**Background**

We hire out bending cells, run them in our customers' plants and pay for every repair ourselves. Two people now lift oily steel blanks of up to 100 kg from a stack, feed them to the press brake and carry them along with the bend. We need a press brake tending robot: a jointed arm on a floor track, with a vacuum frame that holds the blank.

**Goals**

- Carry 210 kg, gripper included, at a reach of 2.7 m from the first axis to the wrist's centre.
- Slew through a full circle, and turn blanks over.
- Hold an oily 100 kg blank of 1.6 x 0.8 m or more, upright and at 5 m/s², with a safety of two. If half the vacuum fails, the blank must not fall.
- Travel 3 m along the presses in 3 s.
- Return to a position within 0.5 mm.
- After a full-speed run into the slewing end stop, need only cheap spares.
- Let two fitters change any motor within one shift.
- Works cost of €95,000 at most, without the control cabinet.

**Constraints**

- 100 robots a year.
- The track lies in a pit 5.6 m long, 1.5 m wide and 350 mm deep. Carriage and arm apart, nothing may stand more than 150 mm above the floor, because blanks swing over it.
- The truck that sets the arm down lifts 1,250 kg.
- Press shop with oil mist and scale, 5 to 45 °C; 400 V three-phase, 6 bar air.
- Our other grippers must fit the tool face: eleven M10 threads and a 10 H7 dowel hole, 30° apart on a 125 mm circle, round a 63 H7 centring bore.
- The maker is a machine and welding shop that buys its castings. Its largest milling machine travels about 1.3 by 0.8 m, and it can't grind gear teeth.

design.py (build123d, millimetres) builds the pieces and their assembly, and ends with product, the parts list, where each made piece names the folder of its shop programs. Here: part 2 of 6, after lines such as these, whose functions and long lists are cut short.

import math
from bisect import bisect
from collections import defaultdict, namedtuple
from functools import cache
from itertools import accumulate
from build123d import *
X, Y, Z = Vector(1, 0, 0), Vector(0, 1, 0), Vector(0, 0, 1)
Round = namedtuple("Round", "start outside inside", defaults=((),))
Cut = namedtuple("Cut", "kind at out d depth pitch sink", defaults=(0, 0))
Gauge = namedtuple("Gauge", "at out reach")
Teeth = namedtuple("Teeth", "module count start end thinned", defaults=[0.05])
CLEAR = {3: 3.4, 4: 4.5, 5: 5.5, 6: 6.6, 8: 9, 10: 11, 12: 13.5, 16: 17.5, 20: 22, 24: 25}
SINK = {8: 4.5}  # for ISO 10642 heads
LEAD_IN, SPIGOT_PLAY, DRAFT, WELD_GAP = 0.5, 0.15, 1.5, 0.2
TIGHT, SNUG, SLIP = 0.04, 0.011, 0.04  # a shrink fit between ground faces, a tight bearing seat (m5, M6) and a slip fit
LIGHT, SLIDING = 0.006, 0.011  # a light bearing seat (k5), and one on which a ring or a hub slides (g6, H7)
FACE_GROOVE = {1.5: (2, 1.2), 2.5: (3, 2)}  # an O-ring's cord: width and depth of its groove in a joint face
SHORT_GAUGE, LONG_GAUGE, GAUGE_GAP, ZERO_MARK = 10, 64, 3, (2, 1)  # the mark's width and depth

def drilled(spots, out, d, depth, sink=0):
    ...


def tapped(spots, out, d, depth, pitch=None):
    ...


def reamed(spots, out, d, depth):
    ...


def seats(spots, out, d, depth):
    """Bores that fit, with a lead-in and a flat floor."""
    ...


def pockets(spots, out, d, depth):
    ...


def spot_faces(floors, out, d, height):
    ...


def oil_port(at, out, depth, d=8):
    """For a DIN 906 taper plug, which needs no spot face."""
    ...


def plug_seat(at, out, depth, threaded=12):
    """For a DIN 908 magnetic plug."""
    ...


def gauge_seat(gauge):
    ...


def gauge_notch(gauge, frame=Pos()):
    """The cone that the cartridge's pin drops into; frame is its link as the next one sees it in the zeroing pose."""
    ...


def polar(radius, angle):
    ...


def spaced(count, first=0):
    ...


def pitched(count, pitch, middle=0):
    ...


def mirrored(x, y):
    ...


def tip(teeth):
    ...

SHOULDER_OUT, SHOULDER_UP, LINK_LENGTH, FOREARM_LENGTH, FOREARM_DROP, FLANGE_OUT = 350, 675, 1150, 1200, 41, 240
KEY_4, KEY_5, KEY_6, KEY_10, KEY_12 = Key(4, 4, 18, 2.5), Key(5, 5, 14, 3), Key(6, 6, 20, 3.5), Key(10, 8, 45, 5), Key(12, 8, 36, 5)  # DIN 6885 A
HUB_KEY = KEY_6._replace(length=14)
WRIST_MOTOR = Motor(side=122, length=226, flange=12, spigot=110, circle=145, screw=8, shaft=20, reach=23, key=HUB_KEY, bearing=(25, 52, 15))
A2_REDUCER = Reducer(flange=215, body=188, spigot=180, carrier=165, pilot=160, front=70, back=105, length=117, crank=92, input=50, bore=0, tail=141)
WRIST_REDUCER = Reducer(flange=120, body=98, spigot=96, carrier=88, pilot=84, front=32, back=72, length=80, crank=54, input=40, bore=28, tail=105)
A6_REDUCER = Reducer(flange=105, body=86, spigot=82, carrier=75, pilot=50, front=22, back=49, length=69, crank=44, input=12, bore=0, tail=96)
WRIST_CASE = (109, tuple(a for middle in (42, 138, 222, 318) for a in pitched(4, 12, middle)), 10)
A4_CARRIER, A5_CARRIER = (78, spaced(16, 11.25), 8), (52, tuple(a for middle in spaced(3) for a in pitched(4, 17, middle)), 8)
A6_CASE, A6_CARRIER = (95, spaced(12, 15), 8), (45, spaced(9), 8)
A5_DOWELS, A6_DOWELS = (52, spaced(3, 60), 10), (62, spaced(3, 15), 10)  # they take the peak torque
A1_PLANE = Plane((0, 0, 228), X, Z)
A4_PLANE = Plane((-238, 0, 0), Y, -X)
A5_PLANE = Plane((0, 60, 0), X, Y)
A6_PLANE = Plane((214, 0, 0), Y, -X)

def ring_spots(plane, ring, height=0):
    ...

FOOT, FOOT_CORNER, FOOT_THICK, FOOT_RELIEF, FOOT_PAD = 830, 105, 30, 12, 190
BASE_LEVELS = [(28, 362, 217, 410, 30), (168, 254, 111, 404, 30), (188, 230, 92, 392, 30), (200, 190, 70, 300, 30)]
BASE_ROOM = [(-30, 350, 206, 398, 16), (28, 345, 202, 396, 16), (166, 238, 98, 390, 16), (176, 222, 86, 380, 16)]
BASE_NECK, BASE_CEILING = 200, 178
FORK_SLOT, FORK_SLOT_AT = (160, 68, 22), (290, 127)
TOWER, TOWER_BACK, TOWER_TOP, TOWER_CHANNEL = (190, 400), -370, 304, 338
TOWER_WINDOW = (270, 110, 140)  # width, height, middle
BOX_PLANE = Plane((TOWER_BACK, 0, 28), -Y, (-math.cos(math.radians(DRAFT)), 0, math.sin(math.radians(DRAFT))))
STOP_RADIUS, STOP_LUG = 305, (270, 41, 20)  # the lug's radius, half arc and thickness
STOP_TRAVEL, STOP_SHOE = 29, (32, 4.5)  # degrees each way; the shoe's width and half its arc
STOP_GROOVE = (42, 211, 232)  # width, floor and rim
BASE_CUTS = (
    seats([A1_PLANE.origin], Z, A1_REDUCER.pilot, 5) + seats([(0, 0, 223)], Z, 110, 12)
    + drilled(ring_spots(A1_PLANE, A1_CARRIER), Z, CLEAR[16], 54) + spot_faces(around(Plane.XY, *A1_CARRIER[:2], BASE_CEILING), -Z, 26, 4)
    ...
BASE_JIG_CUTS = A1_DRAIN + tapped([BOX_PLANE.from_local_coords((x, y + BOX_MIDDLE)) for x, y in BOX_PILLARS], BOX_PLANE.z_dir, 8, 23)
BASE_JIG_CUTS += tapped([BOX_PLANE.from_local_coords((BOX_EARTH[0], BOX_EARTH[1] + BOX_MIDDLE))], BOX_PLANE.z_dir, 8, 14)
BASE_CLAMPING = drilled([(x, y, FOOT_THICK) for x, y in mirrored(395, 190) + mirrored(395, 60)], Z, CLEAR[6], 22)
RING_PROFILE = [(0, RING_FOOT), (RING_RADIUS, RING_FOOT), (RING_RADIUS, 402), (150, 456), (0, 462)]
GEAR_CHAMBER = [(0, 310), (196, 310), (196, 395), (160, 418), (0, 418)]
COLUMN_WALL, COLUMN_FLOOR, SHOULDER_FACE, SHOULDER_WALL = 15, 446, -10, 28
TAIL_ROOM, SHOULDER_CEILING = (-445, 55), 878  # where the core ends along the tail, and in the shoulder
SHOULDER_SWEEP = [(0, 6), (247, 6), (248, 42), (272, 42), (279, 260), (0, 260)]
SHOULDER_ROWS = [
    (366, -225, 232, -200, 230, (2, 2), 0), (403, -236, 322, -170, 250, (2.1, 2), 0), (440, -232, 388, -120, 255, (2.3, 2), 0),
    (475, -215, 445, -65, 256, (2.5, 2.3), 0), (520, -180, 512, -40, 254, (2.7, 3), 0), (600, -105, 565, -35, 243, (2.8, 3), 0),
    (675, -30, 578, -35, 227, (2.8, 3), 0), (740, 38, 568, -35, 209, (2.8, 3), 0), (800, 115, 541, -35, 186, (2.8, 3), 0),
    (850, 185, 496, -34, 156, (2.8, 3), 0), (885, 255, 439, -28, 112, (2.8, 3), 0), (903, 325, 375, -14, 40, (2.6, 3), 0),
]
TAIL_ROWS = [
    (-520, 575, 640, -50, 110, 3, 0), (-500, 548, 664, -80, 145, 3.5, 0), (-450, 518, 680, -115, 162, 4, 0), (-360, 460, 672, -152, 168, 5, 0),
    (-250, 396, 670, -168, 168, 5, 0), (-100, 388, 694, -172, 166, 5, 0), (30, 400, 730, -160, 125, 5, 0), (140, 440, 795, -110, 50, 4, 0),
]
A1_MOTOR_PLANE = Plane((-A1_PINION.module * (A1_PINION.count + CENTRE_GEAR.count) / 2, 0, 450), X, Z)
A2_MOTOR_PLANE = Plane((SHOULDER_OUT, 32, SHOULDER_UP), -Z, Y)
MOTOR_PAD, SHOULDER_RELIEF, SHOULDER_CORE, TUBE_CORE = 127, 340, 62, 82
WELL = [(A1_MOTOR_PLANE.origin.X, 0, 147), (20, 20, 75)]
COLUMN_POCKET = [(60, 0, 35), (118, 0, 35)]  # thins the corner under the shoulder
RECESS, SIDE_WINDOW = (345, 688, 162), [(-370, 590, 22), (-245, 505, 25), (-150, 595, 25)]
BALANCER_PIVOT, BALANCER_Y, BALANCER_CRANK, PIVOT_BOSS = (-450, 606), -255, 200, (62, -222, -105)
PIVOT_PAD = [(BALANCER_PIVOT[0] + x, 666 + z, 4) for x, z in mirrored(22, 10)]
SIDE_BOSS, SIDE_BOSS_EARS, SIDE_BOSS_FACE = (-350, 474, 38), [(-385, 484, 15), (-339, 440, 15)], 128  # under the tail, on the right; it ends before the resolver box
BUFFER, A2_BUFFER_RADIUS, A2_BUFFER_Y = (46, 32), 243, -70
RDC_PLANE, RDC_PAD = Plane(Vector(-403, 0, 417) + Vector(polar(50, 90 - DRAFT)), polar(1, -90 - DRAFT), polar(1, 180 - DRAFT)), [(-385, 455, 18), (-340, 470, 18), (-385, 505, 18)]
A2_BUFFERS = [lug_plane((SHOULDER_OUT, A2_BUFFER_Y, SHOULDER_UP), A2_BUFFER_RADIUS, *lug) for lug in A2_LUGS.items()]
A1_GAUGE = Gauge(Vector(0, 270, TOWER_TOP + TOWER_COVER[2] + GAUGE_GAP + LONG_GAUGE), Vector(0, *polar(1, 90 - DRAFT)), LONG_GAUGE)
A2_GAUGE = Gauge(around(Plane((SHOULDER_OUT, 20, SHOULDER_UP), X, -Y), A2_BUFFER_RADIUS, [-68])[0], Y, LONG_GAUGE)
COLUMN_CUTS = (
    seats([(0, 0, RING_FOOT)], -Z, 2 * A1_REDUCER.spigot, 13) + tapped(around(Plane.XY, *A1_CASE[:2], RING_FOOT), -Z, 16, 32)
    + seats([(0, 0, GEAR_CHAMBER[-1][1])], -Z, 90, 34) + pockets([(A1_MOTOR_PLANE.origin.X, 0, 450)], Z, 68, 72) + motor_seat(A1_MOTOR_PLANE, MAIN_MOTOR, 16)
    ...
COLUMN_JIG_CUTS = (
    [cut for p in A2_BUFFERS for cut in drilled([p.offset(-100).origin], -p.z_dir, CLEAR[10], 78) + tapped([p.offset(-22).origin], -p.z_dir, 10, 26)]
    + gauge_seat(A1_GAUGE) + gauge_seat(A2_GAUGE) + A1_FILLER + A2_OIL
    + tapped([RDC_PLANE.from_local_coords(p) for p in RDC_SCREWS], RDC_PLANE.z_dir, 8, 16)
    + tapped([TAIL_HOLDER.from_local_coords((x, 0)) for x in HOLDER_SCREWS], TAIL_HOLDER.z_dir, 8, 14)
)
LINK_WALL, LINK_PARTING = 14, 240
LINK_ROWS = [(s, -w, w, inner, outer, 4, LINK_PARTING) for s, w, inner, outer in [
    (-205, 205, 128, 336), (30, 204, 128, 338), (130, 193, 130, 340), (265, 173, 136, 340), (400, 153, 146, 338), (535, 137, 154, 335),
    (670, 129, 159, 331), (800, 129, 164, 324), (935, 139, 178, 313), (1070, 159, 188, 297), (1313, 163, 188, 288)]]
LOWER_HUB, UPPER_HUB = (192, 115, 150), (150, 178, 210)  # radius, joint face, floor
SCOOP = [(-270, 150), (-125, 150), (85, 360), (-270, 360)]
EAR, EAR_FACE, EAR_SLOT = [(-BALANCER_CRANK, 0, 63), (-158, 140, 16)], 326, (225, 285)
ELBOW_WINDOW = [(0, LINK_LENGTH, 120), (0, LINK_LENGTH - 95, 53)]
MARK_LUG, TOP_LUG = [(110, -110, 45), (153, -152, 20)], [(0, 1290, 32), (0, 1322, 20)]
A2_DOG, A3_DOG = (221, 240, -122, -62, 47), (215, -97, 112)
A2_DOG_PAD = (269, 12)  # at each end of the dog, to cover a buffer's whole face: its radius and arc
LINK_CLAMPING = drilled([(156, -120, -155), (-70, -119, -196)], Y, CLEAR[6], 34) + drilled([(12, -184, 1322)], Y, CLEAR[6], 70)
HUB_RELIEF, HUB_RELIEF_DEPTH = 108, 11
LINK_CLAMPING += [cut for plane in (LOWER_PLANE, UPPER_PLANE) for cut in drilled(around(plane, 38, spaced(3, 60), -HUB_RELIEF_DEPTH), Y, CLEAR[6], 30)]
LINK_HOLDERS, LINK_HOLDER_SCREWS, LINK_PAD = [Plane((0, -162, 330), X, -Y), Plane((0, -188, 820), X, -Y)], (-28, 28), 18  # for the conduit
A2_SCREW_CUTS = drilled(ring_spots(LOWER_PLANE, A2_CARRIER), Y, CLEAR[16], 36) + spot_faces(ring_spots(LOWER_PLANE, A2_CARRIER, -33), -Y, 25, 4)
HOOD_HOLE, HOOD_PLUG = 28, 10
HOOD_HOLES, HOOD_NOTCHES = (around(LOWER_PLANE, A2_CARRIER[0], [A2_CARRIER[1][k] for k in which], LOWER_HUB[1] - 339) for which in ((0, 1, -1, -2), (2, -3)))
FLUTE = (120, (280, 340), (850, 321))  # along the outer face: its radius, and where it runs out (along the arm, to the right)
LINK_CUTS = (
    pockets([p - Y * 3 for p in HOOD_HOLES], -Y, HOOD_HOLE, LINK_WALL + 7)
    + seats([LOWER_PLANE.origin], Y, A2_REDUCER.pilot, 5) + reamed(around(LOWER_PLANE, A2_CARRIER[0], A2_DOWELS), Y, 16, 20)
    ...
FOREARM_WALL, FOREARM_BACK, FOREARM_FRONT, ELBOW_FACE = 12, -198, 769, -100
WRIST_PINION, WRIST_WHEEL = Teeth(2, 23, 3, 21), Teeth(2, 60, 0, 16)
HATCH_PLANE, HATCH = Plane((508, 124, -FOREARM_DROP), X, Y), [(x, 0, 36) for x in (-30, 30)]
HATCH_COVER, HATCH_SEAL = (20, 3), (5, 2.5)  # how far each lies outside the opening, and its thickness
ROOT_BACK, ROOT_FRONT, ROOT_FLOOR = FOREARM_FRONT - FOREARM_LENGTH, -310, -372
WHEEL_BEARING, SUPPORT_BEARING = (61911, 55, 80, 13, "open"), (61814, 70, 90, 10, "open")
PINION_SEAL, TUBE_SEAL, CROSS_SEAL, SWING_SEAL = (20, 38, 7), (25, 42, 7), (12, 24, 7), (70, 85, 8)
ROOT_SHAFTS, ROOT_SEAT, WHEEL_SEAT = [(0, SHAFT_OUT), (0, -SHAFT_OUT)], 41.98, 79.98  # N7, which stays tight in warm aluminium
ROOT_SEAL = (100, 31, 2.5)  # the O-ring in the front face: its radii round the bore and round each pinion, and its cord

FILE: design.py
# Backlash-free jaw couplings. Each hub is slit and clamped on its keyed shaft, and the halves plug together
COUPLING, COUPLING_GAP, COUPLING_SCREW = Round(0, [(40, 18)], [(20, 18)]), 16, (-14.5, 5.5)
HUB_LENGTH, HUB_SEAT = COUPLING.outside[0][1], COUPLING.inside[0][0] - SLIDING
SHAFT_BACK = WRIST_MOTOR.reach + COUPLING_GAP  # from a motor's flange to the shaft that it drives
LONG_SHAFT_FROM, LONG_SHAFT_LENGTH = FOREARM_BACK + SHAFT_BACK, FOREARM_FRONT - FOREARM_BACK - 2 * SHAFT_BACK
LONG_TUBE, STUB_SEAT = (35, 2), (31.3, 32)  # between its couplings it would whirl at 6300 rpm; the motors reach 4600
# A stub is pressed into each ground end of the tube and welded. Then both hub seats are ground in line.
SHAFT_STUB, SHAFT_STUB_KEYS = Round(0, [(HUB_SEAT, HUB_LENGTH), (LONG_TUBE[0], 26), (STUB_SEAT[0] + TIGHT, 56)]), [(HUB_KEY, 20, HUB_LENGTH / 2)]
LONG_TUBE_SPAN = (SHAFT_STUB.outside[1][1], LONG_SHAFT_LENGTH - SHAFT_STUB.outside[1][1])
PINION_SHAFT = Round(ROOT_BACK - WRIST_MOTOR.reach, [(HUB_SEAT, ROOT_BACK - WRIST_MOTOR.reach + HUB_LENGTH), (25, ROOT_BACK), (20 + SNUG, ROOT_FLOOR + 50)])
PINION_SHAFT_KEYS = [(HUB_KEY, 20, PINION_SHAFT.start + HUB_LENGTH / 2), (KEY_6, 20, ROOT_FLOOR + 25)]
WRIST_PINION_BLANK = Round(0, [(30, 3), (tip(WRIST_PINION), 21), (39, 48), (30, 50)], [(20 - SNUG, 50)])
A4_WHEEL_BLANK = Round(0, [(tip(WRIST_WHEEL), 16)], [(WRIST_REDUCER.input - TIGHT, 16)])
A5_WHEEL_BLANK = Round(0, [(tip(WRIST_WHEEL), 16), (61, 20), (WHEEL_BEARING[1] + SNUG, 33)], [(25, 16), (45, 33)])  # its hub runs in the root's floor
A5_WHEEL_CUTS = drilled([(COUPLING_SCREW[0], 26, 22 + COUPLING_SCREW[1])], Y, 6, 13)  # a key reaches the A6 coupling's screw through the hub
A4_WHEEL_AT, A5_WHEEL_AT = ROOT_FLOOR + 30, ROOT_FLOOR + 4
QUILL_SEATS = [(78, -228, 36, LEAD_IN), (77, -152, 28, 0)]  # diameter, mouth, depth and chamfer of the two lands that it is pressed into; a cored cone leads into the second
QUILL = Round(
    -233, [(WRIST_REDUCER.pilot - 0.2, QUILL_SEATS[0][1]), (76, -218), (QUILL_SEATS[0][0] + TIGHT, -198), (QUILL_SEATS[1][0] + TIGHT, -128), (56, -58)],
    [(47 + SLIDING, -221), (TUBE_SEAL[1], -213), (38, -70), (47 + SLIDING, -58)],
)
# The A6 shaft runs in three needle bearings: one at the tube's rear end, and a pair behind the overhung mitre gear.
NEEDLE_SEATS, NEEDLE_WIDTH = (16.01, 16 - SNUG, 16), 10  # all 16 N6, once the fits of the wheel and the mitre gear have closed the outer two
A5_TUBE = Round(
    ROOT_FLOOR, [(25 + TIGHT, A5_WHEEL_AT + 16), (27.5, -237), (31, QUILL.start), (25 + SNUG, -36)],
    [(NEEDLE_SEATS[0], ROOT_FLOOR + 15), (13.5, -78), (NEEDLE_SEATS[1], -68), (NEEDLE_SEATS[2], -36)],
)
A5_TUBE_KEYS = [(KEY_5, 25, A5_WHEEL_AT + 7), (KEY_5, 25, -49)]
# The gears of A6 are keyed, and 0.022 tight on their 12 mm seats, which alone bears the motor's 25 N m.
MITRE_END, MITRE_KEY_AT, GEAR_BORE = 14, 24.5, 12 - 2 * SNUG
A6_SHAFT = Round(ROOT_BACK + SHAFT_BACK, [(HUB_SEAT, ROOT_FLOOR - 2), (12, -MITRE_END)])
A6_SHAFT_KEYS = [(HUB_KEY, 20, A6_SHAFT.start + HUB_LENGTH / 2), (KEY_4, 12, -MITRE_KEY_AT)]
A5_SHAFT = Round(36, [(25 + SNUG, 58), (34, 62), (WRIST_REDUCER.bore + TIGHT, 90)])
A5_SHAFT_KEYS = [(KEY_5, 25, 47), (KEY_6, WRIST_REDUCER.bore, 76)]
CROSS_SHAFT = Round(MITRE_END, [(12, 35), (12 + LIGHT, 82), (12, 106), (9, 107.15), (12, 110)])
CROSS_SHAFT_KEYS = [(KEY_4, 12, MITRE_KEY_AT), (KEY_4, 12, 95)]
# Straight mitre gears with stub teeth, the apex at the origin: module, teeth, face width; then the recess and its floor, bore, hub and back face.
Mitre = namedtuple("Mitre", "module count face recess front bore hub back")
# The large ones are shrunk on, 0.04 tight. On the A5 tube that alone holds 175 N m, against a peak of 65; the key only clocks the gear.
LARGE_MITRE, SMALL_MITRE = Mitre(3, 24, 12, 40, 36, 25 + SNUG - TIGHT, 38, 58), Mitre(3, 14, 8, 0, 0, GEAR_BORE, 26, 34)
MITRE_ADDENDUM, MITRE_DEDENDUM, MITRE_THINNED = 0.75, 0.95, 0.12  # each pair is lapped together after hardening, and stays together
# Both sleeves are centred H7/g6, and a shim behind each mitre gear sets its mesh. The near one is the journal of the fork's second bearing.
# In sleeves, quill and idle wheel only the bearing ring that turns is tight, and the one that stands slides.
SLEEVE_SEAT, SLEEVE_END, SLEEVE_RING = 47, 82, (29, spaced(6, 30), 5)
SLEEVE = Round(35, [(SLEEVE_SEAT - 2 * SNUG, 55), (SUPPORT_BEARING[1] + SNUG, SLEEVE_END)], [(28 + SLIDING, 43), (21, 66), (CROSS_SEAL[1], 74), (28 + SLIDING, SLEEVE_END)])
FAR_SLEEVE = Round(35, [(SLEEVE_SEAT - 2 * SNUG, 72), (70, SLEEVE_END)], [(28 + SLIDING, 43), (25, 74), (28 + SLIDING, SLEEVE_END)])
SLEEVE_CUTS, FAR_SLEEVE_CUTS = (drilled(ring_spots(Plane.XY, SLEEVE_RING, SLEEVE_END), Z, CLEAR[5], SLEEVE_END - s.outside[0][1] + 1) for s in (SLEEVE, FAR_SLEEVE))
# Two like pinions and an idle wheel: the whole train turns 3690 rpm at most, 8 m/s at the teeth
SIDE_WHEEL, SIDE_PINION, CROSS_OUT = Teeth(2, 34, 89, 107), Teeth(2, 21, 90, 106), 104
SIDE_WHEEL_BLANK = Round(89, [(tip(SIDE_WHEEL), 107)], [(28 - SNUG, 97), (25, 99), (28 - SNUG, 107)])
SIDE_PINION_BLANK = Round(SLEEVE_END, [(20, 83), (34, 90), (tip(SIDE_PINION), 106)], [(GEAR_BORE, 106)])
IDLER_OUT = SIDE_WHEEL.module * (SIDE_WHEEL.count + SIDE_PINION.count) / 2
IDLER_ANGLE = math.degrees(math.acos(CROSS_OUT / 2 / IDLER_OUT))
IDLER_PLANE = Plane((CROSS_OUT / 2, 0, polar(IDLER_OUT, IDLER_ANGLE)[1]), X, -Y)
IDLER_PIN = Round(70, [(12 + 3 * SNUG, 87), (17, 89), (12 - SLIDING, 107), (9, 108.15), (12 - SLIDING, 111)])
NECK_FLANGE = [(0, -238), (100, -238), (100, -230), (91, -209), (0, -209)]
NECK_ROWS = [(x, -w, w, -h, h, n, 0) for x, w, h, n in [(-220, 68, 68, 2.05), (-200, 62, 62, 2.1), (-150, 55, 54, 2.3), (-90, 52, 49, 2.6), (-20, 51, 48, 2.8)]]
NECK_HEAD, NECK_RIGHT, NECK_FLANGE_FACE, NECK_SCREW_FACE = 63, -55, -211, -215
NECK_SLEEVE = Plane((0, 0, 0), X, -Y)
NECK_SEALS = [(A4_PLANE, 125, 2.5), (A5_PLANE, 118, 1.5)]  # O-rings outside the holes that pass through the carriers
NECK_OIL, NECK_OIL_WAY = [((-184, 0, s * 56), Z * s, 18) for s in (1, -1)], ((-192, -6, -43), (-118, 6, 43))
NECK_GAUGE = Gauge(Vector(-227, WRIST_CASE[0], 0), X, SHORT_GAUGE)
SWING_GAUGE = Gauge(Vector(-132, A5_PLANE.origin.Y + GAUGE_GAP + SHORT_GAUGE - 1, 0), Y, SHORT_GAUGE)
POST_PLANE = Plane(A4_PLANE.from_local_coords((WRIST_CASE[0], 0, WRIST_REDUCER.front)), Y, X)
A4_NOTCH, A5_NOTCH = gauge_notch(NECK_GAUGE, POST_PLANE.location.inverse()), gauge_notch(SWING_GAUGE)
GAUGE_POST = Round(-55, [(10, -38, 1.5), (8, -34), (10, 0), (16, round(A4_NOTCH[0].at.Z))])  # screwed into the root, it bears the notch of A4
GAUGE_POST_CUTS = A4_NOTCH + drilled([(8, 0, 18)], X, 5, 17)  # and a hole for a tommy bar
NECK_CUTS = (
    seats([A4_PLANE.origin], -X, WRIST_REDUCER.pilot, 10) + [Cut("seat", X * x, -X, d, depth, sink=sink) for d, x, depth, sink in QUILL_SEATS]
    + seats([A5_PLANE.origin], Y, WRIST_REDUCER.pilot, 5) + tapped(ring_spots(A5_PLANE, A5_CARRIER), Y, 8, 16) + reamed(ring_spots(A5_PLANE, A5_DOWELS), Y, 10, 11)
    + seats([(0, NECK_RIGHT, 0)], -Y, SLEEVE_SEAT, 28) + tapped(ring_spots(NECK_SLEEVE, SLEEVE_RING, -NECK_RIGHT), -Y, 5, 11)
    + [cut for port in NECK_OIL for cut in plug_seat(*port)]
)
NECK_SCREWS = ring_spots(A4_PLANE, A4_CARRIER, A4_PLANE.origin.X - NECK_SCREW_FACE)
NECK_CUTS += drilled(ring_spots(A4_PLANE, A4_CARRIER), -X, CLEAR[8], 28)
NECK_SPOT_FACES, NECK_JIG_CUTS = spot_faces(NECK_SCREWS, X, 14, 5), gauge_seat(NECK_GAUGE) + A5_NOTCH
FORK_GAP, DISC_FACE, OVAL_FACE, OVAL_FLOOR, SWING_FRONT = (-57, 62), 92, -112, -87, 165
DISC = [(0, 0, 120), (128, -58, 24), (128, 58, 24)]
OVAL = [(0, 0, 86), (CROSS_OUT, 0, 59)]
SWING_NOSE = [(0, 108), (60, 108), (105, 147), (105, SWING_FRONT), (0, SWING_FRONT)]
SWING_WEDGE = [(66, 0), (67, -5), (112, -64), (140, -64), (140, 64), (112, 64), (67, 5)]
OVAL_SCREWS = [(x, s * z) for x, z in ((-66, 39), (0, 76), (74, 56), (144, 33)) for s in (1, -1)]
OVAL_COVER, OVAL_COVER_EDGE = 14, 6
OVAL_COVER_CUTS = drilled([(x, y, OVAL_COVER) for x, y in OVAL_SCREWS], Z, CLEAR[5], OVAL_COVER) + spot_faces([(x, y, 7) for x, y in OVAL_SCREWS], Z, 10, 7)
SWING_SLEEVE = Plane((CROSS_OUT, 0, 0), X, -Y)
SWING_OIL, SWING_MARK = ((132, 89, 0), Y, 66), [(x, SWING_NOSE[2][0], 0) for x in (150, SWING_FRONT - 2)]
SWING_CUTS = (
    seats([(0, DISC_FACE, 0)], Y, 2 * WRIST_REDUCER.body, 33) + tapped(ring_spots(A5_PLANE, WRIST_CASE, WRIST_REDUCER.front), Y, 10, 18) + plug_seat(*SWING_OIL)
    + pockets([(0, OVAL_FACE, 0)], -Y, 100, 25) + pockets([IDLER_PLANE.offset(-OVAL_FACE).origin], -Y, tip(SIDE_WHEEL) + 4, 25) + pockets([(CROSS_OUT, OVAL_FACE, 0)], -Y, 71, 40)
    + seats([(0, OVAL_FLOOR, 0)], -Y, SUPPORT_BEARING[2] - SNUG, 15) + seats([(0, OVAL_FLOOR + 15, 0)], -Y, SWING_SEAL[1], 9) + pockets([(0, OVAL_FLOOR + 24, 0)], -Y, 76, 7)
    + reamed([IDLER_PLANE.offset(-OVAL_FLOOR).origin], -Y, 12, 18) + tapped([(x, OVAL_FACE, z) for x, z in OVAL_SCREWS], -Y, 5, 11)
    + seats([SWING_SLEEVE.offset(FAR_SLEEVE.outside[0][1]).origin], -Y, SLEEVE_SEAT, 65)
    + seats([(SWING_FRONT, 0, 0)], X, 2 * A6_REDUCER.spigot, 21) + pockets([(SWING_FRONT - 21, 0, 0)], X, 52, 44) + tapped(ring_spots(A6_PLANE, A6_CASE, A6_REDUCER.back), X, 8, 15)
)
SWING_DRAIN = oil_port((-OVAL[0][2], OVAL_FLOOR - 10, 0), -X, 38)
SWING_JIG_CUTS = SWING_DRAIN + gauge_seat(SWING_GAUGE) + tapped(ring_spots(SWING_SLEEVE, SLEEVE_RING, FAR_SLEEVE.outside[0][1]), -Y, 5, 12)
DOME, DOME_ROOM, DOME_SCREW_FACE = (120, 10, 46), [(2 * WRIST_REDUCER.spigot, 9), (160, 20), (100, 29), (50, 36), (0, 46)], 5  # radius, rim, height
DOME_OIL = oil_port((0, 0, DOME[2]), Z, 12)[:1]
DOME_CUTS = spot_faces(ring_spots(Plane.XY, WRIST_CASE, DOME_SCREW_FACE), Z, 17, 20) + drilled(ring_spots(Plane.XY, WRIST_CASE, DOME_SCREW_FACE), Z, CLEAR[10], 6) + DOME_OIL
TOOL_RING, TOOL_PILOT = (62.5, spaced(12)[1:], 10), 63
TOOL_FLANGE = Round(-26, [(200, -12), (192, -8), (200, 0)], [(A6_REDUCER.pilot, -8), (TOOL_PILOT, 0)])
TOOL_MARK = [(TOOL_FLANGE.outside[0][0] / 2, 0, z) for z in (-24, -14)]
TOOL_FLANGE_CUTS = (
    tapped(ring_spots(Plane.XY, TOOL_RING), Z, 10, 30) + reamed([(TOOL_RING[0], 0, 0)], Z, 10, 10)
    + drilled(ring_spots(Plane.XY, A6_CARRIER), Z, CLEAR[8], 27, SINK[8]) + reamed(ring_spots(Plane(Z * TOOL_FLANGE.start, X, -Z), A6_DOWELS), -Z, 10, 11)
)

# ======================================================================== Gripper (the origin is the tool face, z is up)

ADAPTER = Round(-20, [(TOOL_PILOT - 0.3, -12), (160, 0), (TOOL_PILOT - SLIP, 6)], [(40, 6)])
ADAPTER_CUTS = drilled(ring_spots(Plane.XY, TOOL_RING), Z, CLEAR[10], 13)
ADAPTER_SLOT = (1, 10 + SLIP, 12)  # run, width and depth; the pilot centres the adapter, and the flange's dowel only clocks it
HUB_PLATE, FRAME_LEVEL = (220, 340, 12), -12
SPINE, SPINE_LENGTH, SPINE_X = 40, 1100, 150
HUB_SCREWS = mirrored(SPINE_X, 90) + mirrored(SPINE_X, 30)
HUB_PLATE_CUTS = drilled([(y, x, HUB_PLATE[2]) for x, y in HUB_SCREWS], Z, CLEAR[6], HUB_PLATE[2])
CUP_BAR, CUP_BAR_LENGTH, CUP_BAR_X, CUP_Y = 30, 1440, pitched(3, 305), pitched(6, 272)
CROSS_BAR, CROSS_BAR_Y = (680, 50, 25), (-520, -200, 200, 520)
CROSS_BAR_SUNK = 8
CROSS_BAR_CUTS = (
    drilled([(x, 0, CROSS_BAR[2]) for x in (*CUP_BAR_X, -SPINE_X, SPINE_X)], Z, CLEAR[6], CROSS_BAR[2])
    + spot_faces([(x, 0, CROSS_BAR[2] - CROSS_BAR_SUNK) for x in CUP_BAR_X], Z, 11, CROSS_BAR_SUNK) + spot_faces([(x, 0, CROSS_BAR_SUNK) for x in (-SPINE_X, SPINE_X)], -Z, 11, CROSS_BAR_SUNK)
)
CUP_BAR_Z = FRAME_LEVEL - CROSS_BAR[2] - CUP_BAR / 2
SLOT, SLOT_LIP, SLOT_ROOM, SLOT_DEPTH, BAR_CORE = 8, 2.2, 16, 9, 6.8
CUP_HOLDER, STEM_OUT, HOLDER_SCREW_Y, HOLDER_BACK = (27, 40, 30), 14, 18, 12  # out from the bar, along it, high
CUP_HOLDER_CUTS = reamed([(STEM_OUT, 0, 15)], Z, 12, 31) + drilled([(-2, HOLDER_SCREW_Y, 0)], -X, 6.2, 30)
STEM_TRAVEL = 20
STEM = Round(-96, [(10, -88, 1), (8.4, -86), (20, -80), (14, -15 - STEM_TRAVEL), (12 - 2 * SLIP, 15), (8.4, 17), (10, 24, 1)], [(5, 24)])
CUP_SPRING = (1.4, 18, 65, 80, 11)  # wire, outside, fitted and free length, active coils
# Bell cups with a tread that cuts through the oil film. At -0.8 bar the 18 pull with 6.9 kN and hold 3.4 kN along an oiled sheet;
# one of 100 kg, turned upright at 5 m/s2, asks 2.96 kN with a safety of two, and either circuit alone bears its weight.
CUP_PROFILE = [(5, 0), (12, 0), (13, -12), (25, -24), (40, -40), (40, -42), (39, -42), (30, -34), (2.5, -34), (2.5, -11), (5, -11)]
CUP_TREAD = (pitched(3, 8, 17), 5, (-37, -34), 2)  # radii and width of its rings, their foot and root, and the channels across them
EJECTOR, EJECTOR_SCREW_Y = (30, 110, 34), (-64, 64)
EJECTOR_VALVE, EJECTOR_VALVE_Y, SWIVEL = (24, 30, 12), (-18, 18), (40, 24)  # one valve sucks and one blows off; the hose's swivel gland
EJECTOR_AT, MANIFOLD_AT = [(-SPINE_X, -360), (-SPINE_X, 360)], (SPINE_X, -200)
VACUUM_HOSE, EJECTOR_ROWS, EJECTOR_PORTS = 6, ((-1, 17), (1, 10), (1, 24)), pitched(3, 24)  # side and height of each bar's ports


# ======================================================================== Lofted bodies


def slice_at(x, y0, y1, z0, z1, n, mid, slope, side):
    """The outline across X at x: y0 to y1 wide at height mid, z0 to z1 high. n: 2 an ellipse, 3 full, 6 nearly square; (above, below) if they differ. Both halves lean in from mid by slope, the draft."""
    y, half, edges = (y0 + y1) / 2, (y1 - y0) / 2, []
    for high, power in zip((z1 - mid, z0 - mid), n if isinstance(n, tuple) else (n, n)):
        if abs(high) < 1e-6:
            edges.append(Edge.make_line((x, y1, mid), (x, y0, mid)))
            continue
        lean = min(slope * abs(high), 0.6 * half)
        turns = [k * math.pi / 400 for k in range(401)]
        rise = [abs(math.sin(t)) ** (2 / power) if 0 < k < 400 else 0 for k, t in enumerate(turns)]
        fine = [Vector(x, y + (half - lean * r) * math.copysign(abs(math.cos(t)) ** (2 / power), math.cos(t)), mid + high * r) for t, r in zip(turns, rise)]
        run = [0, *accumulate((b - a).length for a, b in zip(fine, fine[1:]))]
        spots = [(bisect(run, s := run[-1] * k / 12) - 1, s) for k in range(1, 12)]
        points = [fine[0], *(fine[i] + (fine[i + 1] - fine[i]) * ((s - run[i]) / (run[i + 1] - run[i])) for i, s in spots), fine[-1]]
        ways = [Vector(0, -lean, way * high).normalized() * (run[-1] / 12) for way in (1, -1)]
        edges.append(Edge.make_spline(points, ways, parameters=list(range(13)), scale=False))
    return Wire([edges[side < 0], Edge.make_line((x, y0, mid), (x, y1, mid))] if side else edges)


def rounded(s, depth, how):
    """Rows that close the end s over depth: a "dome", a barrel about "y" or "z" (which narrows at its tip, for draft), or "flat" with an edge of that radius."""
    x, y0, y1, z0, z1, n, mid = s
    y, out = (y0 + y1) / 2, []
    for f in (0.12, 0.2, 0.3, 0.4, 0.5, 0.6, 0.7, 0.8, 0.87, 0.93, 0.97, 0.99, 1):
        fy, fz = {"dome": (f, f), "y": (1, f), "z": (f, 1 - (1 - f) ** 4 * 1.3), "flat": (1, 1)}[how]
        edge = abs(depth) * (1 - f) * (how == "flat")
        out.append((x + depth * (1 - math.sqrt(1 - f * f)), y + (y0 - y) * fy + edge, y + (y1 - y) * fy - edge, mid + (z0 - mid) * fz + edge, mid + (z1 - mid) * fz - edge, n, mid))
    return out


def even(rows):
    """Rows at even steps, on curves that pass through the given ones and never overshoot them: a loft through uneven sections bulges."""
    flat = [(*r[:5], *(r[5] if isinstance(r[5], tuple) else (r[5], r[5])), r[6]) for r in rows]
    steps = [math.hypot(b[0] - a[0], max(abs(v - u) for u, v in zip(a[1:5], b[1:5]))) for a, b in zip(flat, flat[1:])]
    rates = [[(v - u) / h for u, v in zip(a, b)] for a, b, h in zip(flat, flat[1:], steps)]
    slopes = [rates[0], *([2 * p * q / (p + q) if p * q > 0 else 0 for p, q in zip(a, b)] for a, b in zip(rates, rates[1:])), rates[-1]]
    out, count = [], min(max(round(sum(steps) / 15), 20), 40)
    for i in range(count):
        s, k = i * sum(steps) / (count - 1), 0
        while k < len(steps) - 1 and s > steps[k]:
            s, k = s - steps[k], k + 1
        t, h = s / steps[k], steps[k]
        r = [(1 + 2 * t) * (1 - t) ** 2 * a + t * (1 - t) ** 2 * h * p + t * t * (3 - 2 * t) * b + t * t * (t - 1) * h * q for a, b, p, q in zip(flat[k], flat[k + 1], slopes[k], slopes[k + 1])]
        out.append((*r[:5], (r[5], r[6]), r[7]))
    return out


def laid(rows, wall, start, end, past):
    rows = [(*r[:5], r[5] if len(r) > 5 else 2.5, r[6] if len(r) > 6 else (r[3] + r[4]) / 2) for r in rows]
    if wall:
        slope = lambda k, i: (rows[min(k + 1, len(rows) - 1)][i] - rows[max(k - 1, 0)][i]) / (rows[min(k + 1, len(rows) - 1)][0] - rows[max(k - 1, 0)][0])
        rows = [(r[0], *(r[i] + wall * math.hypot(1, slope(k, i)) * (1 if i % 2 else -1) for i in range(1, 5)), *r[5:]) for k, r in enumerate(rows)]
    for way, how in ((1, start), (-1, end)):
        first, rest = (rows[0], rows[1:]) if way > 0 else (rows[-1], rows[-2::-1])
        first = (first[0] + way * (wall if how else -past * bool(wall)), *first[1:])
        rows = ((rounded(first, way * max(how[0] - wall, 1), how[1]) if how else [first]) + rest)[::way]
    return even(rows)


def body(rows, wall=0.0, start=None, end=None, side=0, past=1.0, draft=1.5, at=Plane.XY):
    """A smooth solid along X through rows (x, y0, y1, z0, z1, n, mid); n and mid may be left off; mid = z0 (a flat bottom) is for solid bodies with square or dome ends only.
    start, end: (depth, "dome", "y", "z" or "flat") closes that end inside the first or last x, round or with an edge radius, and the next row lies further in than depth; None cuts it square and leaves it open.
    With wall: the room inside, which runs past an open end. side: 1 or -1 gives only what lies above or below mid; a room then reaches 1 past it, so that a half shell is the one less the other. at: where X, Y and Z lie."""
    rows = [(*r[:6], r[6] - side * bool(wall)) for r in laid(rows, wall, start, end, past)]
    near = [(rows[max(k - 1, 0)], rows[min(k + 1, len(rows) - 1)]) for k in range(len(rows))]
    steep = [min(math.hypot(1, max(abs(b[1] - a[1]), abs(b[2] - a[2])) / (b[0] - a[0])), 4) for a, b in near]
    return Solid.make_loft([at * slice_at(*r, math.tan(math.radians(draft)) * s, side) for r, s in zip(rows, steep)])


# ======================================================================== Sketches and features that the pieces share


def outline(points, plane=Plane.XY):
    return plane * Face(Wire.make_polygon([(*p, 0) for p in points]))


def half_section(points):
    """(radius, z) points as a face to revolve about z."""
    return outline(points, Plane.XZ)


def spun(points, plane=Plane.XY):
    return plane.location * Solid.revolve(half_section(points), 360, Axis.Z)


def ring(inner, outer, start, end, plane=Plane.XY):
    return spun([(inner, start), (outer, start), (outer, end), (inner, end)], plane)


def wall_line(start, steps, side):
    """The outer (side 1) or inner (side -1) line of a turned shape, with a lead-in on each edge."""
    corners = []
    for k, (d, end, *_) in enumerate(steps):
        r, begin = d / 2, steps[k - 1][1] if k else start
        for z, way, other in ((begin, 1, k - 1), (end, -1, k + 1)):
            drop = side * (r - steps[other][0] / 2) if 0 <= other < len(steps) else 9
            groove = 0 < other < len(steps) - 1 and side * (steps[other - way][0] - steps[other][0]) > 0
            edge = [(r - side * LEAD_IN, z), (r, z + way * LEAD_IN)][::way]
            corners += edge if r and drop > 1.5 * LEAD_IN and not groove else [(r, z)]
    return [p for k, p in enumerate(corners) if not k or p != corners[k - 1]]


def turned(shape):
    """The half section of a Round."""
    inside = wall_line(shape.start, shape.inside or [(0, shape.outside[-1][1])], -1)
    return half_section(wall_line(shape.start, shape.outside, 1) + inside[::-1])


def pilot_drill(cut):
    """Diameter and depth of the drill that goes ahead of a tap or a reamer."""
    if cut.kind == "tap":
        d = cut.d - cut.pitch
        return (round(d + 0.01, 1) if d < 13 else round(2 * d) / 2), cut.depth + (3 if d <= 25 else 2) * cut.pitch
    if cut.kind == "ream":
        return cut.d - (0.2 if cut.d <= 13 else 0.5), cut.depth + 1
    return cut.d, cut.depth


def machine(cuts):
    """Takes the holes and seats out of the piece that is being built."""
    for kind in ("spot", "pocket", "seat", "ream", "drill", "tap"):
        tools = []
        for cut in (c for c in cuts if c.kind == kind):
            r, (d, depth) = cut.d / 2, pilot_drill(cut)
            points = [(0, 0), (r + cut.sink, 0)] + [(r, -cut.sink)] * bool(cut.sink)
            points += [(r, -cut.depth)] + [(d / 2, -cut.depth), (d / 2, -depth)] * (kind in ("tap", "ream"))
            point = 0.3 * d if kind in ("drill", "tap", "ream") and d <= 25 else 0
            tools.append(spun(points + [(0, -depth - point)], Plane(cut.at, z_dir=cut.out)))
        if tools:
            add(tools, mode=Mode.SUBTRACT)


def belt_line(circles, grow=0):
    """Round a convex set of circles (x, y, r), anticlockwise: each one's centre, radius and the angles at which the line meets and leaves it."""
    mx, my = (sum(c[i] for c in circles) / len(circles) for i in (0, 1))
    circles = sorted(circles, key=lambda c: math.atan2(c[1] - my, c[0] - mx))
    leave = [math.degrees(math.atan2(b[1] - a[1], b[0] - a[0]) - math.acos((a[2] - b[2]) / math.dist(a[:2], b[:2]))) for a, b in zip(circles, circles[1:] + circles[:1])]
    return [(Vector(x, y), r + grow, leave[k - 1], leave[k - 1] + (leave[k] - leave[k - 1]) % 360) for k, (x, y, r) in enumerate(circles)]


def hull(circles, plane=Plane.XY, grow=0):
    arcs = [Edge.make_three_point_arc(*(c + Vector(polar(r, t)) for t in (a, (a + b) / 2, b))) for c, r, a, b in belt_line(circles, grow)]
    return plane * Face(Wire([e for a, b in zip(arcs, arcs[1:] + arcs[:1]) for e in (a, Edge.make_line(a @ 1, b @ 0))]))


def boss(circles, start, end, parting=0, plane=Plane.XZ, draft=DRAFT):
    """A cast boss of that outline between two levels of the plane, with draft away from the parting."""
    low, high = sorted((start, end))
    widest = min(max(parting, low), high) if draft else low
    if len(circles) == 1:
        (x, y, r), slope = circles[0], math.tan(math.radians(draft))
        return spun([(0, low), *((r - abs(v - widest) * slope, v) for v in sorted({low, widest, high})), (0, high)], Plane(plane.from_local_coords((x, y)), plane.y_dir, plane.z_dir))
    face = hull(circles, plane.offset(widest))
    if not draft:
        return Solid.extrude(face, plane.z_dir * (high - low))
    first, *rest = [Solid.extrude_taper(face if v > widest else -face, plane.z_dir * (v - widest), draft) for v in (low, high) if v != widest]
    return first.fuse(*rest) if rest else first


def beyond(at, out, pull, draft=DRAFT):
    """All that lies outside a cast face with draft both ways from the parting, on which at lies."""
    back = -500 * math.tan(math.radians(draft))
    return Solid.extrude(outline([(0, 0), (back, 500), (200, 500), (200, -500), (back, -500)], Plane(at, out, out.cross(pull)).offset(-500)), out.cross(pull) * 1000)


def sector(inner, outer, first, last, plane=Plane.XY):
    arcs = [Edge.make_three_point_arc(*(polar(r, t) for t in (a, (a + b) / 2, b))) for r, a, b in ((outer, first, last), (inner, last, first))]
    return plane * Face(Wire([arcs[0], Edge.make_line(arcs[0] @ 1, arcs[1] @ 0), arcs[1], Edge.make_line(arcs[1] @ 1, arcs[0] @ 0)]))

def face_groove(line, cord):
    """For an O-ring that lies along the rim of the face line, which looks out of the metal."""
    width, depth = FACE_GROOVE[cord]
    outer, inner = (line.outer_wire().offset_2d(s * width / 2) for s in (1, -1))
    return Solid.extrude(Face(outer, [inner]), line.normal_at() * -depth)


def seal_circle(plane, bore, cord):
    return Face(Wire.make_circle((bore + cord) / 2, plane))


def root_seal_line():
    middle, pinion, _ = ROOT_SEAL
    with BuildSketch(Plane.XY.offset(ROOT_FRONT)) as line:
        add([hull([(0, 0, middle), (*at, pinion)]) for at in ROOT_SHAFTS])
    return line.sketch.face()


def hatch_seal_line():
    return hull(HATCH, HATCH_PLANE, HATCH_SEAL[0])


def zero_mark(ends, out):
    """An engraved line."""
    (width, depth), (start, end) = ZERO_MARK, map(Vector, ends)
    return Solid.extrude(hull([(0, 0, width / 2), ((end - start).length, 0, width / 2)], Plane(start, end - start, out)), out * -depth)


def key_shape(key, shaft, z):
    """A parallel key in its seat on the +x side of a shaft."""
    half = (key.length - key.width) / 2
    return Solid.extrude(hull([(0, z - half, key.width / 2), (0, z + half, key.width / 2)], Plane.YZ.offset(shaft / 2 - key.sunk)), X * key.height)


def keyway_top(key, bore):
    return bore / 2 - key.sunk + key.height + 0.3


def keyway(key, bore, start, end):
    return Solid.make_box(keyway_top(key, bore), key.width, end - start, Plane((0, -key.width / 2, start)))


def half_tooth(module, count, radius, thinned):
    """Half the angle that a 20 degree involute tooth fills at this radius."""
    involute = lambda a: math.tan(a) - a
    base = module * count / 2 * math.cos(math.radians(20))
    return math.degrees((math.pi / 2 - thinned / module) / count + involute(math.radians(20)) - involute(math.acos(min(base / radius, 1))))


def tooth_gaps(teeth):
    """What the hob takes out; a tooth stands on +x."""
    module, pitch = teeth.module, teeth.module * teeth.count / 2
    root, land = pitch - 1.25 * module, module * (math.pi / 4 - 1.25 * math.tan(math.radians(20))) + teeth.thinned / 2
    fillet = [(r, math.degrees(math.acos(root / r) + (land - math.sqrt(r * r - root * root)) / pitch)) for r in (root, root + 0.2 * module)]
    involute = [(r, 180 / teeth.count - half_tooth(module, teeth.count, r, teeth.thinned)) for r in (pitch + f * module for f in (-0.65, -0.25, 0.2, 0.65, 1.1))]
    flanks = [[Vector(polar(r, s * angle)) for r, angle in fillet + involute] for s in (1, -1)]
    edges = [edge for f in flanks for edge in (Edge.make_line(*f[:2]), Edge.make_spline(f[1:]))] + [Edge.make_line(flanks[0][k], flanks[1][k]) for k in (0, -1)]
    gap = Solid.extrude(Plane.XY.offset(teeth.start) * Face(Wire(edges)), Z * (teeth.end - teeth.start))
    return [gap.rotate(Axis.Z, a) for a in spaced(teeth.count, 180 / teeth.count)]


def legs(sheet, side):
    """For each leg of a folded wall, seen in (out, up): its bend's centre, its heading before and after, and its flat length."""
    at, heading, found = Vector((sheet.width if side % 180 else sheet.length) / 2, 0), 0, []
    for angle, length in sheet.walls[side]:
        radius = sheet.radius + sheet.t if angle > 0 else -sheet.radius
        centre = at + Vector(polar(radius, heading + 90))
        found.append((centre, radius, heading, heading + angle, length))
        heading += angle
        at = centre + Vector(polar(radius, heading - 90)) + Vector(polar(length, heading))
    return found


def fold(sheet):
    """Adds a folded sheet to the piece that is being built."""
    Box(sheet.length, sheet.width, sheet.t, align=ON_FLOOR)
    for side in sheet.walls:
        out = Vector(polar(1, side))
        plane, span = Plane((0, 0, 0), out, out.cross(Z)), sheet.length if side % 180 else sheet.width
        for centre, radius, before, after, length in legs(sheet, side):
            quarter = math.copysign(90, radius)
            start, along, thick = centre + Vector(polar(radius, after - 90)), Vector(polar(length, after)), Vector(polar(sheet.t, after + 90))
            bend = plane * sector(sheet.radius, sheet.radius + sheet.t, before - quarter, after - quarter, Plane(centre))
            flat = outline([(p.X, p.Y) for p in (start, start + along, start + along + thick, start + thick)], plane)
            lap = sheet.closed * (sheet.radius + (sheet.t if side % 180 else -WELD_GAP))
            extrude(bend, span / 2, both=True)
            extrude(flat, span / 2 + lap, both=True)


ON_FLOOR = (Align.CENTER, Align.CENTER, Align.MIN)


def turned_piece(shape, cuts=(), keys=()):
    with BuildPart() as piece:
        revolve(turned(shape), Axis.Z)
        machine(cuts)
        for key in keys:
            add(key_shape(*key), mode=Mode.SUBTRACT)
    return piece.part


def spur_gear(blank, teeth, key=None, cuts=()):
    with BuildPart() as gear:
        revolve(turned(blank), Axis.Z)
        add(tooth_gaps(teeth), mode=Mode.SUBTRACT)
        if key:
            add(keyway(key, blank.inside[0][0], blank.start, blank.inside[0][1]), mode=Mode.SUBTRACT)
        machine(cuts)
    return gear.part


def folded_piece(sheet, cuts):
    with BuildPart() as piece:
        fold(sheet)
        machine(cuts)
    return piece.part


def flat_bar(length, width, height, cuts):
    with BuildPart() as bar:
        Box(length, width, height, align=ON_FLOOR)
        machine(cuts)
    return bar.part


def box_section(size, length, cuts=()):
    width, height, wall, corner = size
    with BuildPart() as tube:
        with BuildSketch(Plane.YZ):
            RectangleRounded(width, height, corner)
            RectangleRounded(width - 2 * wall, height - 2 * wall, corner - wall, mode=Mode.SUBTRACT)
        extrude(amount=length / 2, both=True)
        machine(cuts)
    return tube.part


def block(low, high):
    return Solid.make_box(*(b - a for a, b in zip(low, high)), Plane(low))


# ======================================================================== Castings: the outside, the room that the core leaves, and the machined piece


def base_level(z, reach, side, half, corner):
    with BuildSketch(Plane.XY.offset(z)) as level:
        with BuildLine():
            for s in (1, -1):
                ThreePointArc((s * side, -half), (s * reach, 0), (s * side, half))
                Line((-side, s * half), (side, s * half))
        make_face()
        fillet(level.vertices(), corner)
    return level.sketch.face()


def foot_outline():
    with BuildSketch() as foot:
        Rectangle(FOOT, FOOT)
        chamfer(foot.vertices(), FOOT_CORNER)
        fillet(foot.vertices(), 40)
    return foot.sketch


def stop_arc(half):
    return Edge.make_three_point_arc(*(polar(STOP_RADIUS, 180 + s * half) for s in (-1, 0, 1)))


@cache
def base_outside():
    with BuildPart() as base:
        extrude(foot_outline(), FOOT_THICK, taper=DRAFT)
        loft([base_level(*level) for level in BASE_LEVELS], ruled=True)
        with BuildSketch(Plane.XY.offset(BOX_PLANE.origin.Z)):
            with Locations((TOWER_BACK + TOWER[0] / 2, 0)):
                RectangleRounded(*TOWER, 16)
        extrude(amount=TOWER_TOP - BOX_PLANE.origin.Z, taper=DRAFT)
        width, floor, rim = STOP_GROOVE
        revolve(half_section([(0, 222), (250, 222), (258, rim), (TOWER_CHANNEL - 5, rim), (TOWER_CHANNEL - 2, rim + 3), (TOWER_CHANNEL + 1, 320), (0, 320)]), Axis.Z, mode=Mode.SUBTRACT)
        with BuildSketch(Plane.XY.offset(rim + 1)):
            SlotArc(stop_arc(STOP_TRAVEL), width + 1)
        extrude(amount=floor - rim - 1, taper=DRAFT, mode=Mode.SUBTRACT)
        revolve(half_section([(0, 170), (BASE_NECK + 3, 170), (BASE_NECK, A1_PLANE.origin.Z), (0, A1_PLANE.origin.Z)]), Axis.Z)
    return base.part


@cache
def base_room():
    with BuildPart() as room:
        loft([base_level(*level) for level in BASE_ROOM], ruled=True)
        with BuildSketch(Plane.XY.offset(-30)):  # the foot stands on four pads
            Rectangle(FOOT + 60, FOOT - 2 * FOOT_PAD)
            Rectangle(FOOT - 2 * FOOT_PAD, FOOT + 60)
        extrude(amount=30 + FOOT_RELIEF)
        with BuildSketch(Plane.YZ):  # slots for a lift truck's forks
            with Locations(*[(s * FORK_SLOT_AT[0], FORK_SLOT_AT[1]) for s in (1, -1)]):
                RectangleRounded(*FORK_SLOT)
        extrude(amount=330, both=True)
        with BuildSketch(Plane.YZ.offset(TOWER_BACK + 18)):  # the cable way from the connector box
            with Locations((0, 101)):
                RectangleRounded(TOWER[1] - 40, 192, 12)
        extrude(amount=160)
        with BuildSketch(Plane.YZ.offset(TOWER_BACK - 40)):
            with Locations((0, TOWER_WINDOW[2])):
                RectangleRounded(*TOWER_WINDOW[:2], 20)
        extrude(amount=70)
        add(ring(0, 50, 150, 270))
    return room.part


def make_base():
    with BuildPart() as base:
        add(base_outside())
        add(base_room(), mode=Mode.SUBTRACT)
        machine(BASE_CLAMPING + BASE_CUTS + BASE_JIG_CUTS)
    return base.part


def seat_corners(plane):
    """The two rounded corners of a buffer's seat, at the parting."""
    centre = plane.origin - plane.y_dir * (plane.origin.Y / plane.y_dir.Y) - plane.z_dir * 8
    return [(p.X, p.Z, 8) for p in (centre + plane.x_dir * 22, centre - plane.x_dir * 22)]


UPRIGHT = Plane((0, 0, 0), Z, Y)


@cache
def column_outside():
    shoulder = Plane((SHOULDER_OUT, 0, SHOULDER_UP), Z, -Y)
    with BuildPart() as column:
        with BuildSketch(Plane.XZ) as skirt:
            Polygon(*RING_PROFILE, align=None)
            fillet(skirt.vertices().sort_by(Axis.Y)[2], 25)
        revolve(axis=Axis.Z)
        add(body(SHOULDER_ROWS, at=UPRIGHT))
        add(body(TAIL_ROWS, at=Plane.XZ))
        add(spun(SHOULDER_SWEEP, shoulder), mode=Mode.SUBTRACT)  # room for the reducer and the link arm's dog
        add(spun([(0, -20), (A2_REDUCER.flange + 3, -20), (A2_REDUCER.flange + 4, 0), (A2_REDUCER.flange + 1, -SHOULDER_FACE), (0, -SHOULDER_FACE)], shoulder))
        add(boss([(*BALANCER_PIVOT, PIVOT_BOSS[0] + 3)], -PIVOT_BOSS[2], -PIVOT_BOSS[1]))
        for plane in A2_BUFFERS:  # a horn behind each buffer, which runs back into the casting
            root = plane.from_local_coords((-30, 0, -100))
            add(boss(seat_corners(plane) + [(root.X, root.Z, 14)], -22, 26 - A2_BUFFER_Y))
        ear = A2_GAUGE.at
        add(boss([(ear.X, ear.Z, 13), (ear.X - 36, ear.Z + 20, 8), (ear.X + 6, ear.Z + 42, 8)], -ear.Y, LONG_GAUGE - ear.Y))
        ear = A1_GAUGE.at + Vector(0, *polar(40, 180 - DRAFT))
        add(boss([(x, ear.Z - 15 + z, 4) for x, z in mirrored(12, 11)], -ear.Y, -ear.Y - 54))
        add(spun([(0, -SHOULDER_FACE), (A2_REDUCER.flange + 1, -SHOULDER_FACE), (A2_REDUCER.flange + 4, 110), (0, 110)], shoulder), mode=Mode.SUBTRACT)
        add(boss(RDC_PAD, -104, 0))
        add(boss([SIDE_BOSS], 0, SIDE_BOSS_FACE))
        add(boss(SIDE_BOSS_EARS, 0, SIDE_BOSS_FACE - 8))
        add(boss(PIVOT_PAD, 0, -PIVOT_BOSS[1] - 8))
        add(boss([(-510, 528, 12), (-470, 545, 12), (-470, 650, 12), (-510, 652, 12)], -5, 55))  # pad for the hose holder
    return column.part


@cache
def column_room():
    shoulder = body([(*row[:3], -70, *row[4:]) for row in SHOULDER_ROWS[:-1]], COLUMN_WALL, at=UPRIGHT)
    tail = body(TAIL_ROWS[1:], COLUMN_WALL, at=Plane.XZ)
    with BuildPart() as room:
        add(shoulder & block((-150, SHOULDER_WALL, COLUMN_FLOOR), (700, 400, SHOULDER_CEILING)))
        add(tail & block((TAIL_ROOM[0], -300, COLUMN_FLOOR), (TAIL_ROOM[1], 300, 1000)))
        add(boss([(*BALANCER_PIVOT, 48)], -PIVOT_BOSS[2], 200, draft=0), mode=Mode.SUBTRACT)
        extrude(hull(WELL, Plane.XY.offset(COLUMN_FLOOR)), 380)
        extrude(hull(COLUMN_POCKET, Plane.XY.offset(COLUMN_FLOOR)), 60)
        add(boss([RECESS], -60, -310, draft=0))
        add(boss(SIDE_WINDOW, -80, -230, draft=0))
        add(boss([(*BALANCER_PIVOT, 9.5)], 80, 260, draft=0))
        add([ring(0, MOTOR_PAD, -10, 0, plane) for plane in (A1_MOTOR_PLANE, A2_MOTOR_PLANE)], mode=Mode.SUBTRACT)
        revolve(half_section(GEAR_CHAMBER), Axis.Z)
        add(ring(0, TUBE_CORE / 2, 400, 470))
        add([boss([(SHOULDER_OUT, SHOULDER_UP, d / 2 + 1)], -depth, 30) for d, depth in ((SHOULDER_CORE, 50), (SHOULDER_RELIEF, 4.5))])
    return room.part


def make_column():
    with BuildPart() as column:
        add(column_outside())
        add(column_room(), mode=Mode.SUBTRACT)
        machine(COLUMN_CUTS + COLUMN_JIG_CUTS)
    return column.part


ALONG_LINK = Plane((0, 0, 0), Z, -Y)
LINK_ENDS = dict(start=(205, "z"), end=(163, "z"), at=ALONG_LINK)


def flute():
    radius, *ends = FLUTE
    start, end = (Vector(0, -out - radius, along) for along, out in ends)
    return ring(0, radius, -40, (end - start).length + 40, Plane(start, X, end - start))


@cache
def link_arm_outside():
    inner, outer, first, last, top = A2_DOG
    with BuildPart() as link:
        add(body(LINK_ROWS, **LINK_ENDS))
        add(flute(), mode=Mode.SUBTRACT)
        add(boss([(0, 0, LOWER_HUB[0] + 3)], LOWER_HUB[1], 232, LINK_PARTING))
        add(boss([(0, LINK_LENGTH, UPPER_HUB[0] + 2)], UPPER_HUB[1], 232, LINK_PARTING))
        for z, face in ((0, LOWER_HUB[1]), (LINK_LENGTH, UPPER_HUB[1])):
            add(boss([(0, z, HUB_RELIEF / 2 + 1)], face - 20, face + HUB_RELIEF_DEPTH), mode=Mode.SUBTRACT)
        add(boss(EAR, 170, EAR_FACE, LINK_PARTING))
        add(boss(MARK_LUG, 120, 160, LINK_PARTING))
        add(boss(TOP_LUG, 184, 250, LINK_PARTING))
        pad, arc = A2_DOG_PAD
        for rim, start, end in ((outer, first + arc, last - arc), (pad, first, first + arc), (pad, last - arc, last)):
            lip = [(170, -119), (inner - 2, -119), (inner + 1, -top), (rim - 3, -top), (rim, -LOWER_HUB[2] - 1), (170, -LOWER_HUB[2] - 1)]
            revolve(outline(lip).rotate(Axis.Y, -end), Axis.Y, end - start)  # the dog that meets the column's buffers
        x, z = polar(*A3_DOG[:2])
        add(boss([(x - 16, LINK_LENGTH + z + 2, 24), (x + 16, LINK_LENGTH + z - 2, 24)], A3_DOG[2], 205, LINK_PARTING))  # and the forearm's
    return link.part


@cache
def link_arm_room():
    with BuildPart() as room:
        add(body(LINK_ROWS, LINK_WALL, **LINK_ENDS))
        add([block((-220, -LOWER_HUB[2] - 3, -220), (220, 0, 185)), block((-220, -UPPER_HUB[2] - 3, LINK_LENGTH - 150), (220, 0, 1400))], mode=Mode.SUBTRACT)
        add([plane.location * block((-44, -22, -LINK_PAD), (44, 22, 0)) for plane in LINK_HOLDERS], mode=Mode.SUBTRACT)
        add(boss([(0, 0, 172)], LOWER_HUB[2], 230, LINK_PARTING, draft=8))
        extrude(outline([(-out, s) for s, out in SCOOP], Plane.YZ), 280, both=True)
        add(boss(EAR, 170, EAR_FACE, LINK_PARTING), mode=Mode.SUBTRACT)
        add(block((-280, -EAR_SLOT[1], -100), (-120, -EAR_SLOT[0], 85)))
        add(boss(ELBOW_WINDOW, UPPER_HUB[2], 350, 350))
        add([boss([(p.X, p.Z, HOOD_HOLE / 2), (0.8 * p.X, p.Z - 40, HOOD_HOLE)], 300, 350, draft=0) for p in HOOD_NOTCHES])
    return room.part


def make_link_arm():
    with BuildPart() as link:
        add(link_arm_outside())
        add(link_arm_room(), mode=Mode.SUBTRACT)
        machine(LINK_CLAMPING + LINK_CUTS + A2_SCREW_CUTS)
    return link.part
